**Background**

Laboratory staff scratch silicon, quartz and glass wafers to mark them or to start a cleave. They need a hand-held scribing pen with a diamond tip. A knock chips the diamond, so the point must be covered between scratches. The pen lives in a coat pocket and is picked up with one hand while the other holds the wafer.

**Goals**

- One hand exposes and covers the point, with no loose pieces. The action takes no more than 5 N.
- Exposed, the point stands 3 to 5 mm clear, so that the user sees the scratch. Covered, it lies at least 0.5 mm inside.
- Scribing takes 2 to 5 N. The exposed point must stand 20 N along the pen and 5 N sideways without giving way.
- Looseness lets the point wander no more than 0.15 mm to either side.
- On pocket cloth 0.5 to 1 mm thick, the pen resists a pull of at least 2.5 N.
- The user can renew the point by hand, without tools.

**Constraints**

- Length with the point exposed: 160 mm at most.
- Diameter where the fingers hold it: 9 to 11 mm. Nothing makes the pen more than 15 mm across.
- Mass: 30 g at most.
- Use in room air at 15 to 30 °C. Point and body are wiped with isopropanol, which may creep inside.
- Volume: 20,000 a year.
- The maker is a pen maker. It works from stock tube with stock drills and reamers, and assembles by hand with simple fixtures.

**Design reasoning**

## What the point asks of the pen

The hard case is 20 N straight back into the pen, four times the strongest scratch. A spring that held this would need far more than a 5 N thumb, so a solid stop must carry it. The 5 N side load acts ahead of the nose, so the guide must sit close to the point.

I set 4 mm of projection and 5 mm of travel, which hides the point 1 mm deep.

## Covering the point with one hand

| Choice | Option | Verdict |
|---|---|---|
| Cover | Cap | Loose, and needs the second hand |
| | Twist screw | 5 mm in half a turn needs a 10 mm lead. On a 7.5 mm thread that is 23°, so 20 N drives it back at friction below 0.42 |
| | Push button with a rotating latch | **Chosen**: one thumb, solid stop |
| Pocket clip | On the barrel | A flat tongue, 4 × 0.8 mm, inside the 8.5 mm bore leaves a button of about 5.9 mm, too small to hold the 7 mm spring |
| | On the button | **Chosen**: held between plug and shell, but its toe drags on the barrel |
| Body | Brass | Barrel and grip hold 2.7 cm³, so brass adds 16 g and brings the pen to 40 g |
| | Aluminium | **Chosen**: 24 g |
| Springs | One, on the rod | With the point latched, it cannot reach the button |
| | Two | **Chosen** |

From the point back, the length is 4 mm of projection, 21 of nose, 33 of grip, 7 of trim, 65.5 of barrel to the middle of its slanted end, and 14.5 of button: 145 mm.

Grip and barrel are separate tubes. In one piece, the latch's 7.5 mm seat would end 83 mm deep, 11 diameters. Split, it ends 57 mm deep, under 8.

## A latch that takes the push

Force runs through diamond, rod, ratchet and cam sleeve into a lip in the barrel. The ratchet's four lugs sit in four notches of the sleeve, 1.35 mm deep. Between the notches are four slots, into which the lugs drop to hide the point.

The button travels 7 mm. After 5 mm the plunger's teeth meet the ratchet's eight, out of mesh, and the last 2 mm lift the lugs clear of the notches with 0.65 mm to spare. Teeth and ramps then turn the ratchet 45° a press. The ramps rise 0.035 mm a degree, which is 33° at the lugs' mean radius, so they should index up to a friction of about 0.6.

The lugs bear on about 3.7 mm² in all: 20 / 3.7 = 5.4 MPa, little for acetal. The tighter spot is the rod's end. Its 0.9 mm rounding leaves a flat 0.6 mm across, so that the ratchet turns easily: 20 / 0.28 = 71 MPa on the socket's floor. That is near acetal's strength, so I expect it to bed in slightly until the rounding shares the load.

## Holding the point steady

The rod is 2.4 mm wire in a reamed 2.5 mm guide, 8 mm long. With 0.1 mm of play, the point 4 mm ahead wanders 0.05 + 4 × 0.1 / 8 = 0.10 mm. At the nose's mouth the side load gives 5 × 4 / 1.36 = 15 MPa in the rod. Over its free 71 mm, the rod buckles only at about 600 N.

The diamond is brazed into a pocket in the rod, so the two are renewed together. The nose unscrews by hand (M9 × 0.5). A 6.6 mm funnel in the ratchet catches the new rod.

## Springs against the clip's drag

The clip is an estimated 4 N/mm, heel included. Its leaf is set nearly 0.5 mm past the barrel, so the toe presses with 1.9 N. The shell takes the same force on the barrel's bore, and at a friction of 0.3 the two drag 2 × 1.9 × 0.3 = 1.1 N.

With wire at the stiff end, 80 GPa in shear, the button spring gives 0.108 N/mm × 16.2 mm = 1.75 N at rest and 2.5 N pressed. It therefore lifts the button up to a friction of about 0.46, or 0.40 if the wire is only 70 GPa. Its free length is 40 mm: at 44 mm it would lift more surely, but press back with 3.0 N and bring the action to 5.2 N. The return spring gives 0.070 N/mm × 8 mm = 0.56 N with the point hidden and 1.1 N pressed.

## Pieces for 20,000 a year

| Piece | Material | Process | What it asks of the shape |
|---|---|---|---|
| Barrel, grip, spacer | 6063-T6 | Turned from tube, anodised | Reamer sizes at the fits; 0.5 mm of wall outside the thread |
| Nose | Brass C360 | Turned, chromed | Thread relief; drill-point cone; thread cut small for the coats |
| Button shell, two trim rings | Brass C360 | Turned from tube, chromed | Plain bores |
| Clip | 420 stainless | Stamped, formed, then hardened | Inside bends of 1.5 thicknesses |
| Cam sleeve, ratchet | Acetal | Injection moulded | 0.6° draft; teeth and ramps along the draw; side slides round the ratchet's stem |
| Plunger, end plug | ABS | Injection moulded | Side slides for the plunger's teeth and the clip's bed |
| Rod | 304 stainless | Collar cold-headed, tip turned | Collar made from 3.3 mm of wire, 1.4 diameters |
| Springs | 301 stainless | Coiled | Closed ends |

The plug is ABS because it must take glue, which acetal resists. The diamond is bought, 0.8 × 2 mm and lapped to 60°.

## Building it from both ends

1. Braze the diamond into the rod.
2. Lay the ratchet's knob sideways into the plunger.
3. Glue the clip's tongue between end plug and shell.
4. Press the cam sleeve into the barrel from the front, up to the lip.
5. Glue ring, spacer, ring and grip on the barrel's spigot.
6. Feed in plunger and ratchet from the front, then the rod.
7. Drop in the button spring from the rear and snap the button on, with the rod backing the plunger.
8. Add the return spring and screw on the nose.

## Against the brief

| Target | Verdict |
|---|---|
| One hand, no loose pieces | Met: one thumb button, nothing to take off |
| Action 5 N at most | To be tested, for the clip's drag: 2.5 + 1.1 + 1.1 = about 4.7 N at the end of the stroke |
| Point 3 to 5 mm out | Met: 4 mm |
| Hidden 0.5 mm or more | Met: 1 mm |
| 20 N along the pen | To be tested, for the rod's seat in the ratchet. If it keeps sinking, the rod's rounding must shrink: 0.7 mm leaves a 1 mm flat and 25 MPa |
| 5 N sideways | To be tested, for the diamond and its braze: the stone sees 5 × 1 / 0.050 = 100 MPa. The rod's pocket is safe at 33 MPa |
| Wander 0.15 mm | Met: 0.10 mm, or 0.11 mm with the guide at the top of H7, and 0.14 mm if the wire is also 0.03 mm thin |
| Pull on cloth 2.5 N | To be tested: 3.1 N worked out on 0.5 mm cloth at a friction of 0.4 |
| Point renewed by hand | Met: the nose unscrews and the rod draws out |
| Length 160 mm | Met: 145 mm |
| 9 to 11 mm at the fingers | Met: 10 mm |
| 15 mm across | Met: 13.1 mm over the clip |
| Mass 30 g | Met: 24 g |
| Isopropanol | Met for wiping. The nose's bore is bare brass and does get wet, but isopropanol attacks neither it nor the stainless rod and spring |
| 15 to 30 °C | Met: over 15 K the cam sleeve's 0.1 mm press fit changes by 0.01 mm |
| 20,000 a year, assembled by hand | Not shown yet: the minutes a pen takes must be timed on a first batch |

Putting the clip on the button costs 1.1 N of the action's force, and its toe will in time mark the anodising. The clip's drag is an estimate, and above a friction of about 0.37 the action passes 5 N, so both the press and the button's return must be tested with finished clips. If the press is too heavy, the leaf must be set less far: 0.4 mm past the barrel drags 1.0 N and still gives 2.9 N on 0.5 mm cloth. Acetone attacks the ABS button, so the pen must be wiped with isopropanol only.

design.py (build123d, millimetres) builds the pieces and their assembly, and ends with product, the parts list, where each made piece names the folder of its shop programs. Its other words: bodies: what moves as one, the first standing still; joins: how the copies of a body hold; joints: a tree, each at 0 in the pose drawn; after: joints that move first; flexible: thin and springy; stops: copies that meet at the end of a range; followers: pushed along until they touch; springs: their two ends; order: each copy with the way it comes from, and how far; show: about six seconds of the product at work; bends: pressed aside as the other moves; yearly: how many are made in a year; spec: the ratings, loads, sizes and flows of such a product.

FILE: design.py
"""Retractable diamond scribing pen, drawn with its point latched out."""
from math import asin, atan2, cos, degrees, hypot, radians, sin, tan

from build123d import *

# Each piece lies along its own Z, rear end up. A name that ends in _AT is a distance from the point.
LENGTH, TIP_OUT, PEN_D = 145, 4, 10
EDGE = 0.1
DRAFT = 0.6
TAPER = tan(radians(DRAFT))
PRESS_FIT, GLUE_GAP, MOULDED_GAP = 0.1, 0.08, 0.12  # on the diameter
RETRACT, OVERTRAVEL = 5, 2
STROKE = RETRACT + OVERTRAVEL

# Nose
NOSE_L, NOSE_TIP_D, NOSE_ARC = 21, 3.6, 75
THREAD_D, THREAD_PITCH, THREAD_L = 9, 0.5, 11
FLANK_ALLOWANCE, CREST_ALLOWANCE = 0.08, 0.02  # off the nose's pitch and major diameters: room for chrome and anodising
RELIEF_D, RELIEF_L, THREAD_CHAMFER = 8.2, 1.5, 0.4
GUIDE_D, GUIDE_L = 2.5, 8
SPRING_ROOM_D, MOUTH_D, MOUTH_L = 4.3, 7, 19.5
DRILL_CONE = 0.3  # height of a 118 degree point in diameters

# Grip, trim rings and the spacer between them
GRIP_AT, GRIP_L = TIP_OUT + NOSE_L, 33
GRIP_BORE, TAPPED_L = THREAD_D - THREAD_PITCH, THREAD_L + 1.5
RING_L, SPACER_L = 1, 5
RING_AT = GRIP_AT + GRIP_L
TRIM_L = 2 * RING_L + SPACER_L
JOINT_D, JOINT_L = 9, 7
JOINT_DEPTH, SPIGOT_L = JOINT_L + 0.5, JOINT_L + TRIM_L
LEAD_IN = 0.3

# Clip: it rides on the button, its tongue glued in a bed between plug and shell
CLIP_T, CLIP_W = 0.8, 4
CLIP_BEND = 1.2  # the strip takes no sharper heel
CLIP_HEEL = CLIP_BEND + CLIP_T
CLIP_PRELOAD = 1.1  # degrees that the leaf is bent past where the barrel holds its toe
CLIP_RISE, BOW_R, BOW_ANGLE, CLIP_LEG, CLIP_FLAT = 2, 80, 15, 1.7, 1
TOE_R, TOE_ANGLE, TOE_L, TOE_W, TOE_CORNER = 3, 38, 3.7, 2.2, 1
TONGUE_L, TONGUE_Y = 7, 2.35
NOTCH_W, NOTCH_L = CLIP_W + 0.3, CLIP_HEEL
# From tongue to toe: a flat, then a bend's angle and inside radius
CLIP_PATH = [(TONGUE_L, 90, CLIP_BEND), (CLIP_LEG, 90 - CLIP_RISE, CLIP_BEND),
             (CLIP_FLAT, BOW_ANGLE, BOW_R), (CLIP_FLAT, -TOE_ANGLE, TOE_R)]
TAPER_FROM, TAPER_TO = 12, 28
CLIP_TOP = TONGUE_Y + CLIP_LEG + 2 * CLIP_HEEL + CLIP_FLAT * sin(radians(CLIP_RISE)) + BOW_R * (1 - cos(radians(CLIP_RISE)))

# Button: a bright shell, closed by a black plug; the shell reaches under the clip's toe, so that the clip does not cock it
SHELL_D, HEAD_L, HEAD_R = 8.4, 1, 0.5
SHELL_L, SHELL_BORE = 26, 7.5
PLUG_AT = LENGTH - HEAD_L
SHELL_AT = PLUG_AT - SHELL_L
PLUG_L, BED_L = 10.2, TONGUE_L + CLIP_HEEL + 0.2
BOSS_D, BOSS_L = 5.6, 4  # centres the button spring
BARB_ROOM_W, BARB_ROOM_L, CORED_W, CORED_L = 4.7, 2.5, 2.2, 8.5

# The plunger's prongs snap through a round eye in the plug: a twist of the clip turns the button and strains nothing
EYE_D, EYE_CHAMFER, PRONG_D, PRONG_GAP = 3.7, 0.2, 3.5, 1.3
BARB_D, BARB_TIP_D, BARB_L = 4.4, 3.1, 1.5
PRONG_L = PLUG_L + BOSS_L - BED_L + 0.2

# Barrel: its lip backs the cam sleeve on one side, and seats the button spring and stops the button on the other
BARREL_AT, BARREL_L, SLANT = RING_AT + TRIM_L, 65.5, 35
TAIL_FROM, TAIL_TO, TAIL_D, TAIL_ARC = 60, 69, 9.3, 120  # the tail narrows toward the button
BUTTON_BORE, PASSAGE_D, SEAT_D, SEAT_L = 8.5, 7.7, 7.5, 5.5  # the sleeve slides freely up to its seat
UNREAMED_D, UNREAMED_L = 7.2, 0.5  # the reamer stops short of the lip
LIP_D, LIP_L = 6, 2.5
RECESS_D, RECESS_L = 7.2, 1  # keeps the button spring's foot clear of the shell
LIP_AT = SHELL_AT - STROKE - LIP_L

# Click mechanism: ramps and teeth share one lead
TEETH, LUGS, GUIDES = 8, 4, 2
STEP = 360 / TEETH
LEAD = 0.035  # mm a degree
RAMP_H, TOOTH_H, FLANK_ANGLE = 1.35, 1.2, 36
SLOT_ANGLE, LUG_ANGLE, GUIDES_ANGLE, LATCH_ANGLE, FIRST_TURN = 30, 26, 20, 12, 21
SLEEVE_L, SLEEVE_BORE, SLEEVE_TIP_D, SLEEVE_LEAD_L = 19.5, 5.4, 6.9, 1.5
GATE_FLAT = 3.55  # from the axis; it keeps the gate's stub off the seat
CROWN_L = SLEEVE_L - SEAT_L
PLUNGER_D, PLUNGER_L, PLUNGER_BORE, PLUNGER_DEPTH = 4.7, 14.7, 2.7, 13.5  # runs free where the press fit closes the sleeve's bore
GUIDES_D, GUIDES_FROM, GUIDES_L, SHANK_W, SHANK_RIB, SHOULDER_L = 6.8, 1.4, 3, 4.3, 1.8, 1.2
RATCHET_D, RATCHET_L, LUG_D, LUG_L = 5.25, 12.5, 7.1, 9
SOCKET_D, SOCKET_L, FUNNEL_D, FUNNEL_L = 2.6, 9.5, 6.6, 2  # the funnel catches the rod anywhere in the passage
SLEEVE_AT = LIP_AT - SLEEVE_L
RATCHET_AT = SLEEVE_AT + RAMP_H - LUG_L
PLUNGER_AT = RATCHET_AT + RATCHET_L - 2 * TOOTH_H + (FLANK_ANGLE + FIRST_TURN) * LEAD + RETRACT
SLOT_L = PLUNGER_AT + GUIDES_FROM + GUIDES_L - SLEEVE_AT
SHANK_L = PLUG_AT - PLUG_L - BOSS_L - PLUNGER_AT - PLUNGER_L

# The ratchet's knob is laid in sideways behind the plunger's throat, and hangs there when the rod is out
THROAT_D, THROAT_FROM, THROAT_TO = 1.7, 2.2, 3.7
STEM_D, STEM_FROM, KNOB_D, KNOB_L, KNOB_PLAY = 1.4, RATCHET_L + 0.5, 2.4, 1.2, OVERTRAVEL + 0.5
KNOB_Z = PLUNGER_AT + THROAT_TO + KNOB_PLAY - RATCHET_AT

# Rod and diamond
STONE_D, STONE_OUT, POINT_ANGLE = 0.8, 1, 60
POINT_R, POCKET_D, POCKET_L = 0.05, 0.85, 0.8
ROD_D, ROD_TIP_D, ROD_CONE_L = 2.4, 1.25, 2
COLLAR_D, COLLAR_L, COLLAR_R = 4, 1.2, 0.2
ROD_END_R = 0.9  # leaves a small face for the ratchet to turn on
ROD_L = RATCHET_AT + SOCKET_L - STONE_OUT

# Springs: one draws the point in; the other lifts the button against the clip's drag and so holds the sleeve to the lip
RETURN_AT, LIFT_AT = TIP_OUT + GUIDE_L, LIP_AT + LIP_L - RECESS_L
RETURN_L, LIFT_L = 17, round(PLUG_AT - PLUG_L - LIFT_AT, 1)
RETURN_SPRING = {"wire": 0.3, "outer": 3.6, "active_coils": 32, "free_length": 30, "fitted_length": RETURN_L}
BUTTON_SPRING = {"wire": 0.5, "outer": 7, "active_coils": 21, "free_length": 40, "fitted_length": LIFT_L}
COLLAR_Z = RETURN_AT + RETURN_L - STONE_OUT

ON_BASE = (Align.CENTER, Align.CENTER, Align.MIN)


def drafted(diameter, length, mode=Mode.ADD):
    """A moulded round that narrows upward."""
    return Cone(diameter / 2, diameter / 2 - length * TAPER, length, align=ON_BASE, mode=mode)


def star(diameter, angle, count=LUGS):
    """Sectors: the outline of lugs, guides and slots."""
    with BuildSketch() as outline:
        with BuildLine():
            rim = CenterArc((0, 0), diameter / 2, -angle / 2, angle)
            Polyline(rim @ 1, (rim @ 1) * 0.5, (rim @ 0) * 0.5, rim @ 0)
        sector = make_face(mode=Mode.PRIVATE)
        with PolarLocations(0, count):
            add(sector)
    return outline.sketch


def channel(width, start, length):
    """A round-bottomed hollow on the axis, open toward +Y."""
    with BuildPart() as hollow:
        with BuildSketch(Plane.XY.offset(start)):
            SlotCenterPoint((0, PEN_D / 2), (0, 0), width)
        extrude(amount=length)
    return hollow.part


def ramp(stations, base):
    """What lies between z = base and a cam face that winds through stations of (angle, z)."""
    with BuildPart() as wedge:
        for angle, z in stations:
            with BuildSketch(Plane.XZ.rotated((0, 0, angle))):
                with Locations((1, (z + base) / 2)):
                    Rectangle(SEAT_D / 2, abs(z - base), align=(Align.MIN, Align.CENTER))
        loft(ruled=True)
    return wedge.part


def make_nose():
    end = NOSE_L + THREAD_L
    cone = (MOUTH_D - SPRING_ROOM_D) * DRILL_CONE
    with BuildPart() as nose:
        with BuildSketch(Plane.XZ):
            with BuildLine():
                ogive = RadiusArc((NOSE_TIP_D / 2, 0), (PEN_D / 2, NOSE_L), -NOSE_ARC)
                Polyline(ogive @ 1, (RELIEF_D / 2, NOSE_L), (RELIEF_D / 2, NOSE_L + RELIEF_L), (THREAD_D / 2, NOSE_L + RELIEF_L),
                         (THREAD_D / 2, end - THREAD_CHAMFER), (THREAD_D / 2 - THREAD_CHAMFER, end),
                         (MOUTH_D / 2, end), (MOUTH_D / 2, end - MOUTH_L), (SPRING_ROOM_D / 2, end - MOUTH_L - cone),
                         (SPRING_ROOM_D / 2, GUIDE_L), (GUIDE_D / 2, GUIDE_L), (GUIDE_D / 2, 0), ogive @ 0)
            make_face()
        revolve(axis=Axis.Z)
    return nose.part


def tube(outside, bore, length):
    with BuildPart() as piece:
        Cylinder(outside / 2, length, align=ON_BASE)
        chamfer(piece.edges().filter_by(GeomType.CIRCLE), EDGE)
        Hole(bore / 2)
    return piece.part


def make_grip():
    with BuildPart() as grip:
        add(tube(PEN_D, GRIP_BORE, GRIP_L))
        Cylinder(THREAD_D / 2, TAPPED_L, align=ON_BASE, mode=Mode.SUBTRACT)
        with Locations((0, 0, GRIP_L)):
            Hole(JOINT_D / 2, JOINT_DEPTH)
    return grip.part


def make_ring():
    return tube(PEN_D, JOINT_D, RING_L)


def make_spacer():
    return tube(PEN_D, JOINT_D, SPACER_L)


def make_barrel():
    spigot, lip, recess = (JOINT_D - GLUE_GAP) / 2, LIP_AT - BARREL_AT, LIFT_AT - BARREL_AT
    with BuildPart() as barrel:
        with BuildSketch(Plane.XZ):
            with BuildLine():
                tail = RadiusArc((PEN_D / 2, TAIL_FROM), (TAIL_D / 2, TAIL_TO), -TAIL_ARC)
                Polyline(tail @ 1, (BUTTON_BORE / 2, TAIL_TO), (BUTTON_BORE / 2, lip + LIP_L), (LIP_D / 2, lip + LIP_L),
                         (LIP_D / 2, lip), (UNREAMED_D / 2, lip), (UNREAMED_D / 2, lip - UNREAMED_L), (SEAT_D / 2, lip - UNREAMED_L),
                         (SEAT_D / 2, lip - SEAT_L), (PASSAGE_D / 2, lip - SEAT_L - (PASSAGE_D - SEAT_D) * DRILL_CONE),
                         (PASSAGE_D / 2, -SPIGOT_L), (spigot - EDGE, -SPIGOT_L), (spigot, LEAD_IN - SPIGOT_L), (spigot, 0),
                         (PEN_D / 2 - EDGE, 0), (PEN_D / 2, EDGE), tail @ 0)
            make_face()
        revolve(axis=Axis.Z)
        with Locations((0, 0, recess)):
            Cylinder(RECESS_D / 2, RECESS_L, align=ON_BASE, mode=Mode.SUBTRACT)
        split(bisect_by=Plane(Location((0, 0, BARREL_L), (-SLANT, 0, 0))), keep=Keep.BOTTOM)
    return barrel.part


def make_button_shell():
    with BuildPart() as shell:
        add(tube(SHELL_D, SHELL_BORE, SHELL_L))
        with Locations((0, SHELL_D / 2, SHELL_L - NOTCH_L)):  # notch for the clip's leg
            Box(NOTCH_W, SHELL_D / 2, NOTCH_L, align=ON_BASE, mode=Mode.SUBTRACT)
    return shell.part


def make_end_plug():
    with BuildPart() as plug:
        Cylinder(SHELL_D / 2, HEAD_L, align=ON_BASE)
        fillet(plug.edges().sort_by(Axis.Z)[-1], HEAD_R)
        with Locations(Plane.YX):
            drafted(SHELL_BORE - MOULDED_GAP, PLUG_L)
        with Locations(Plane.YX.offset(PLUG_L)):
            drafted(BOSS_D, BOSS_L)
        with BuildSketch(Plane.YZ) as bed:  # bed for the clip's tongue and heel
            Polygon((TONGUE_Y, 0), (TONGUE_Y, -BED_L), (SHELL_D, -BED_L), (SHELL_D, 0), align=None)
            fillet(bed.vertices().sort_by_distance((TONGUE_Y, 0))[0], CLIP_HEEL)
        extrude(amount=SHELL_D, both=True, mode=Mode.SUBTRACT)
        add(channel(BARB_ROOM_W, -BED_L, BARB_ROOM_L), mode=Mode.SUBTRACT)
        add(channel(CORED_W, -BED_L, CORED_L), mode=Mode.SUBTRACT)
        with Locations(Plane.YX.offset(PLUG_L + BOSS_L)):
            CounterSinkHole(EYE_D / 2, EYE_D / 2 + EYE_CHAMFER, PRONG_L, 90)
    return plug.part


def make_clip():
    with BuildPart() as clip:
        with BuildSketch(Plane.ZY):
            with BuildLine():
                at, way = Vector(-TONGUE_L - CLIP_HEEL, TONGUE_Y + CLIP_T / 2), Vector(1, 0)
                for flat, angle, radius in CLIP_PATH:
                    Line(at, at + way * flat)
                    bend = JernArc(at + way * flat, way, radius + CLIP_T / 2, angle)
                    at, way = bend @ 1, bend % 1
                Line(at, at + way * TOE_L)
            trace(line_width=CLIP_T)
        extrude(amount=CLIP_W / 2, both=True)
        with BuildSketch(Plane.XZ):  # the leaf narrows toward the toe
            Polygon((CLIP_W / 2, -TAPER_FROM), (TOE_W / 2, -TAPER_TO), (TOE_W / 2, -LENGTH), (CLIP_W, -LENGTH), (CLIP_W, -TAPER_FROM), align=None)
            mirror(about=Plane.YZ)
        extrude(amount=PEN_D, both=True, mode=Mode.SUBTRACT)
        corners = clip.edges().filter_by(lambda edge: abs(edge.length - CLIP_T) < 0.01).sort_by(Axis.Z)[:2]
        fillet(corners, TOE_CORNER)
    return clip.part


def make_cam_sleeve():
    seat, span = (SEAT_D + PRESS_FIT) / 2, STEP - 1
    with BuildPart() as sleeve:
        with BuildSketch(Plane.XZ):
            Polygon((SLEEVE_BORE / 2, 0), (SEAT_D / 2 - CROWN_L * TAPER, 0), (SEAT_D / 2, CROWN_L), (seat, CROWN_L),
                    (seat, SLEEVE_L - SLEEVE_LEAD_L), (SLEEVE_TIP_D / 2, SLEEVE_L), (SLEEVE_BORE / 2 - SLEEVE_L * TAPER, SLEEVE_L), align=None)
        revolve(axis=Axis.Z)
        split(bisect_by=Plane.YZ.offset(GATE_FLAT), keep=Keep.BOTTOM)
        extrude(star(JOINT_D, SLOT_ANGLE), SLOT_L, taper=DRAFT, mode=Mode.SUBTRACT)  # right through the wall: no ledge for a lug to catch on
        notch = ramp([(LATCH_ANGLE - span, RAMP_H - span * LEAD), (LATCH_ANGLE, RAMP_H)], -1)
        with PolarLocations(0, TEETH):  # every second ramp ends in a slot, the others latch the lugs
            add(notch, mode=Mode.SUBTRACT)
    return sleeve.part


def tooth_gap(root, way):
    """The gap between two saw teeth, open toward +Z (way 1) or -Z (way -1); the long flank drives."""
    share = (TOOTH_H + EDGE / 2) / (FLANK_ANGLE * LEAD)
    top = root + way * share * FLANK_ANGLE * LEAD
    return ramp([(way * share * (FLANK_ANGLE - STEP), top), (0, root), (way * share * FLANK_ANGLE, top)], top + way)


def make_plunger():
    gap, shoulder = tooth_gap(TOOTH_H, -1), PLUNGER_L + SHANK_L
    with BuildPart() as plunger:
        with Locations((0, 0, shoulder)):
            Cylinder(PRONG_D / 2, PRONG_L, align=ON_BASE)
        with Locations((0, 0, shoulder + PRONG_L)):
            Cone(BARB_D / 2, BARB_TIP_D / 2, BARB_L, align=ON_BASE)
        Box(PEN_D, SHANK_RIB, LENGTH, mode=Mode.INTERSECT)
        with BuildSketch(Plane.XZ):  # the slit between the prongs
            with Locations((0, shoulder + PRONG_L - EDGE)):
                SlotOverall(2 * PRONG_L, PRONG_GAP, rotation=90)
        extrude(amount=SHANK_RIB, both=True, mode=Mode.SUBTRACT)
        with BuildSketch(Plane.XY.offset(PLUNGER_L)):  # ribbed shank
            Rectangle(SHANK_W, SHANK_RIB)
            Rectangle(SHANK_RIB, SHANK_W)
        extrude(amount=SHANK_L)
        with Locations((0, 0, shoulder - SHOULDER_L)):
            Cylinder(PLUNGER_D / 2, SHOULDER_L, align=ON_BASE)
        Cylinder(PLUNGER_D / 2, PLUNGER_L, align=ON_BASE)
        with BuildSketch(Plane.XY.offset(GUIDES_FROM)):
            add(star(GUIDES_D, GUIDES_ANGLE, GUIDES))
        extrude(amount=GUIDES_L)
        Cylinder(PLUNGER_BORE / 2, THROAT_FROM, align=ON_BASE, mode=Mode.SUBTRACT)
        add(channel(THROAT_D, 0, THROAT_TO), mode=Mode.SUBTRACT)
        add(channel(PLUNGER_BORE, THROAT_TO, PLUNGER_DEPTH - THROAT_TO), mode=Mode.SUBTRACT)  # room for the knob's travel
        with Locations((0, (SHANK_RIB + PLUNGER_D) / 2, THROAT_TO)):  # its walls end in flat lands
            Box(PEN_D, PLUNGER_D, PLUNGER_DEPTH - THROAT_TO, align=ON_BASE, mode=Mode.SUBTRACT)
        with PolarLocations(0, TEETH, FIRST_TURN + FLANK_ANGLE):
            add(gap, mode=Mode.SUBTRACT)
    return plunger.part


def make_ratchet():
    gap = tooth_gap(RATCHET_L - TOOTH_H, 1)
    slope = ramp([(turn, LUG_L + (turn - LATCH_ANGLE) * LEAD) for turn in (-STEP / 2, STEP / 2)], RATCHET_L)
    with BuildPart() as ratchet:
        extrude(star(LUG_D, LUG_ANGLE), LUG_L + 1, taper=DRAFT)
        with PolarLocations(0, LUGS):
            add(slope, mode=Mode.SUBTRACT)
        Cylinder(LUG_D / 2, FUNNEL_L, align=ON_BASE)
        drafted(RATCHET_D, RATCHET_L)
        with PolarLocations(0, TEETH):
            add(gap, mode=Mode.SUBTRACT)
        Cylinder(KNOB_D / 2, STEM_FROM, align=ON_BASE)
        with Locations((0, 0, STEM_FROM)):  # leads the hub into the plunger's bore
            Cone(KNOB_D / 2, KNOB_D / 2 - LEAD_IN, LEAD_IN, align=ON_BASE)
        Cylinder(STEM_D / 2, KNOB_Z, align=ON_BASE)
        with Locations((0, 0, KNOB_Z)):
            Cylinder(KNOB_D / 2, KNOB_L, align=ON_BASE)
        chamfer(ratchet.edges().sort_by(Axis.Z)[-1], LEAD_IN)
        with Locations(Plane.YX):  # socket for the rod
            CounterSinkHole(SOCKET_D / 2, FUNNEL_D / 2, SOCKET_L, 90)
    return ratchet.part


def make_rod():
    with BuildPart() as rod:
        with BuildSketch(Plane.XZ) as section:
            Polygon((0, POCKET_L + POCKET_D * DRILL_CONE), (POCKET_D / 2, POCKET_L), (POCKET_D / 2, 0), (ROD_TIP_D / 2, 0),
                    (ROD_D / 2, ROD_CONE_L), (ROD_D / 2, ROD_L), (0, ROD_L), align=None)
            with Locations((0, COLLAR_Z)):
                Rectangle(COLLAR_D / 2, COLLAR_L, align=Align.MIN)
            fillet(section.vertices().filter_by(lambda corner: abs(corner.Y - COLLAR_Z) < 2 * COLLAR_L), COLLAR_R)
        revolve(axis=Axis.Z)
        fillet(rod.edges().sort_by(Axis.Z)[-1], ROD_END_R)
    return rod.part


def make_diamond():
    half = radians(POINT_ANGLE / 2)
    apex, back = POINT_R - POINT_R / sin(half), STONE_OUT + POCKET_L + POCKET_D * DRILL_CONE
    with BuildPart() as diamond:
        with BuildSketch(Plane.XZ) as section:
            shoulder = apex + STONE_D / 2 / tan(half)
            Polygon((0, apex), (STONE_D / 2, shoulder), (STONE_D / 2, back - STONE_D * DRILL_CONE), (0, back), align=None)
            mirror(about=Plane.YZ)
            fillet(section.vertices().sort_by(Axis.Y)[0], POINT_R)
            split(bisect_by=Plane.YZ)
        revolve(axis=Axis.Z)
    return diamond.part


def coil(sizes):
    with BuildPart() as spring:
        Cylinder(sizes["outer"] / 2, sizes["fitted_length"], align=ON_BASE)
        Hole(sizes["outer"] / 2 - sizes["wire"])
    return spring.part


def make_return_spring():
    return coil(RETURN_SPRING)


def make_button_spring():
    return coil(BUTTON_SPRING)


ROLL = degrees(asin(PEN_D / 2 / hypot(CLIP_TOP, CLIP_W / 2)) - atan2(CLIP_W / 2, CLIP_TOP))


def on_axis(x):
    return [x, 0, PEN_D / 2]


def place(x, turn=0):
    return Location(on_axis(x), (0, 90, turn - ROLL))


if __name__ == "__main__":
    ring = make_ring()
    assembly = Compound(children=[
        place(BARREL_AT) * make_barrel(),  # Barrel-1
        place(RING_AT) * ring,  # Ring-1
        place(RING_AT + RING_L) * make_spacer(),  # Spacer-1
        place(BARREL_AT - RING_L) * ring,  # Ring-2
        place(GRIP_AT) * make_grip(),  # Grip-1
        place(TIP_OUT) * make_nose(),  # Nose-1
        place(SLEEVE_AT, STEP) * make_cam_sleeve(),  # Cam sleeve-1
        place(PLUNGER_AT, STEP) * make_plunger(),  # Plunger-1
        place(SHELL_AT) * make_button_shell(),  # Button shell-1
        place(PLUG_AT) * make_end_plug(),  # End plug-1
        place(PLUG_AT) * make_clip(),  # Clip-1
        place(RATCHET_AT) * make_ratchet(),  # Ratchet-1
        place(STONE_OUT) * make_rod(),  # Rod-1
        place(0) * make_diamond(),  # Diamond-1
        place(RETURN_AT) * make_return_spring(),  # Return spring-1
        place(LIFT_AT) * make_button_spring(),  # Button spring-1
    ])

FRONT, REAR = [-1, 0, 0], [1, 0, 0]


def side(turn=0):
    """Where the channel or bed of a piece placed at turn opens."""
    return list(Plane(place(0, turn)).y_dir)


def click(turn):
    """One press and release, with the ratchet starting at turn."""
    return [{"move": {"press": STROKE}, "seconds": 1},
            {"move": {"index": turn + FIRST_TURN}, "seconds": 0.3},
            {"move": {"press": RETRACT - 1, "index": turn + STEP}, "seconds": 0.7},
            {"move": {"press": 0}, "seconds": 1}]


product = {
    "name": "Diamond-tip wafer scribing pen",
    "yearly": 20000,
    "pieces": {
        "Barrel": {"folder": "barrel", "material": "aluminium 6063-T6", "finish": "#0a0ac8 anodised aluminium"},
        "Grip": {"folder": "grip", "material": "aluminium 6063-T6", "finish": "#0a0ac8 anodised aluminium",
                 "threads": [{"male": False, "d": THREAD_D, "pitch": THREAD_PITCH, "from": [0, 0, 0], "to": [0, 0, TAPPED_L]}]},
        "Spacer": {"folder": "spacer", "material": "aluminium 6063-T6", "finish": "#0a0ac8 anodised aluminium"},
        "Ring": {"folder": "ring", "material": "brass C360", "finish": "chrome"},
        "Nose": {"folder": "nose", "material": "brass C360", "finish": "chrome",
                 "threads": [{"male": True, "d": THREAD_D, "pitch": THREAD_PITCH,
                              "from": [0, 0, NOSE_L + RELIEF_L], "to": [0, 0, NOSE_L + THREAD_L]}]},
        "Button shell": {"folder": "button_shell", "material": "brass C360", "finish": "chrome"},
        "End plug": {"folder": "end_plug", "material": "ABS", "finish": "black plastic"},
        "Clip": {"folder": "clip", "material": "stainless steel 420", "finish": "polished stainless steel", "flexible": True},  # formed annealed, then hardened
        "Cam sleeve": {"folder": "cam_sleeve", "material": "acetal (POM)", "finish": "white plastic"},
        "Plunger": {"folder": "plunger", "material": "ABS", "finish": "white plastic"},
        "Ratchet": {"folder": "ratchet", "material": "acetal (POM)", "finish": "white plastic"},
        "Rod": {"folder": "rod", "material": "stainless steel 304", "finish": "stainless steel"},
        "Return spring": {"folder": "return_spring", "material": "stainless spring steel 301", "finish": "stainless steel"},
        "Button spring": {"folder": "button_spring", "material": "stainless spring steel 301", "finish": "stainless steel"},
        "Diamond": {"bought": "single-crystal diamond point 0.8 x 2, lapped to 60 degrees", "material": "crystal diamond",
                    "finish": "#282828 diamond", "grams": 0.003},
    },
    "bodies": {"frame": ["Barrel-1"],
               "button": ["Plunger-1", "Button shell-1", "End plug-1", "Clip-1"],
               "rod": ["Rod-1", "Diamond-1"],
               "ratchet": ["Ratchet-1"]},
    "joins": [*[[copy, "Barrel-1", "glue"] for copy in ("Ring-2", "Spacer-1", "Ring-1", "Grip-1")],  # one film of epoxy along the spigot
              ["Cam sleeve-1", "Barrel-1", "press"],
              ["End plug-1", "Button shell-1", "glue"], ["Clip-1", "End plug-1", "glue"], ["Plunger-1", "End plug-1", "snap"],
              ["Diamond-1", "Rod-1", "braze"]],  # in vacuum, with silver-copper-titanium filler
    "joints": [
        {"name": "press", "type": "slide", "on": "frame", "moves": "button", "at": on_axis(PLUNGER_AT), "axis": FRONT,
         "range": [0, STROKE]},
        {"name": "point", "type": "slide", "on": "frame", "moves": "rod", "at": on_axis(RETURN_AT), "axis": FRONT,
         "range": [-RETRACT, KNOB_PLAY]},  # a press ends at OVERTRAVEL; drawn further, the ratchet hangs by its knob
        {"name": "index", "type": "hinge", "on": "rod", "moves": "ratchet", "at": on_axis(RATCHET_AT), "axis": REAR,
         "after": {"press": STROKE}},  # teeth and ramps turn it one way, one STEP a press
    ],
    "stops": [{"joint": "press", "at": 0, "between": ["Plunger-1", "Cam sleeve-1"]},
              {"joint": "press", "at": STROKE, "between": ["Button shell-1", "Barrel-1"]},
              {"joint": "point", "at": -RETRACT, "between": ["Ratchet-1", "Plunger-1"]},
              {"joint": "point", "at": KNOB_PLAY, "between": ["Ratchet-1", "Plunger-1"]}],
    "followers": [{"joint": "point", "between": ["Ratchet-1", "Plunger-1", "Cam sleeve-1"], "toward": -1}],
    "bends": [["Clip-1", "Barrel-1"]],
    "springs": [{"copy": "Return spring-1", "from": ["frame", on_axis(RETURN_AT)], "to": ["rod", on_axis(RETURN_AT + RETURN_L)]},
                {"copy": "Button spring-1", "from": ["frame", on_axis(LIFT_AT)], "to": ["button", on_axis(LIFT_AT + LIFT_L)]}],
    "order": [
        {"group": "scriber", "steps": [{"put": ["Rod-1"]}, {"put": ["Diamond-1"], "from": FRONT, "travel": 5}]},
        {"group": "click", "steps": [{"put": ["Plunger-1"]}, {"put": ["Ratchet-1"], "from": side(STEP), "travel": 10}]},  # teeth and lugs greased
        {"group": "cap", "steps": [{"put": ["End plug-1"]}, {"put": ["Clip-1"], "from": side(), "travel": 10},
                                   {"put": ["Button shell-1"], "from": FRONT, "travel": 40}]},
        {"put": ["Barrel-1"]},
        {"put": ["Cam sleeve-1"], "from": FRONT, "travel": 70},  # a four-bladed punch presses on the ends of its slots
        {"put": ["Ring-2"], "from": FRONT, "travel": 20},
        {"put": ["Spacer-1"], "from": FRONT, "travel": 20},
        {"put": ["Ring-1"], "from": FRONT, "travel": 20},
        {"put": ["Grip-1"], "from": FRONT, "travel": 20},
        {"put": ["@click"], "from": FRONT, "travel": 120},
        {"put": ["@scriber"], "from": FRONT, "travel": 75},
        {"put": ["Button spring-1"], "from": REAR, "travel": 30},
        {"put": ["@cap"], "from": REAR, "travel": 45},  # the rod, held by its shank, backs the plunger while the cap snaps on
        {"put": ["Return spring-1"], "from": FRONT, "travel": 30},
        {"put": ["Nose-1"], "from": FRONT, "travel": 35},
    ],
    "show": click(0) + click(STEP),
    "spec": {"size": [LENGTH, None, PEN_D], "grams": 24, "wafer": 300, "range_c": [15, 30],
             "wetted": ["Diamond-1", "Rod-1", "Nose-1", "Return spring-1"], "meets": ["isopropanol"],  # rinse wicks up the rod into the nose
             "mates": [["Diamond-1", "scribing point", on_axis(0), FRONT]],
             "work": [{"drive": "press", "by": "finger", "out": "point", "travel": OVERTRAVEL}],
             "loads": [{"on": "Rod-1", "newtons": 20, "way": REAR, "at": on_axis(STONE_OUT)},
                       {"on": "Rod-1", "newtons": 5, "way": [0, 0, 1], "at": on_axis(STONE_OUT)}]},
}
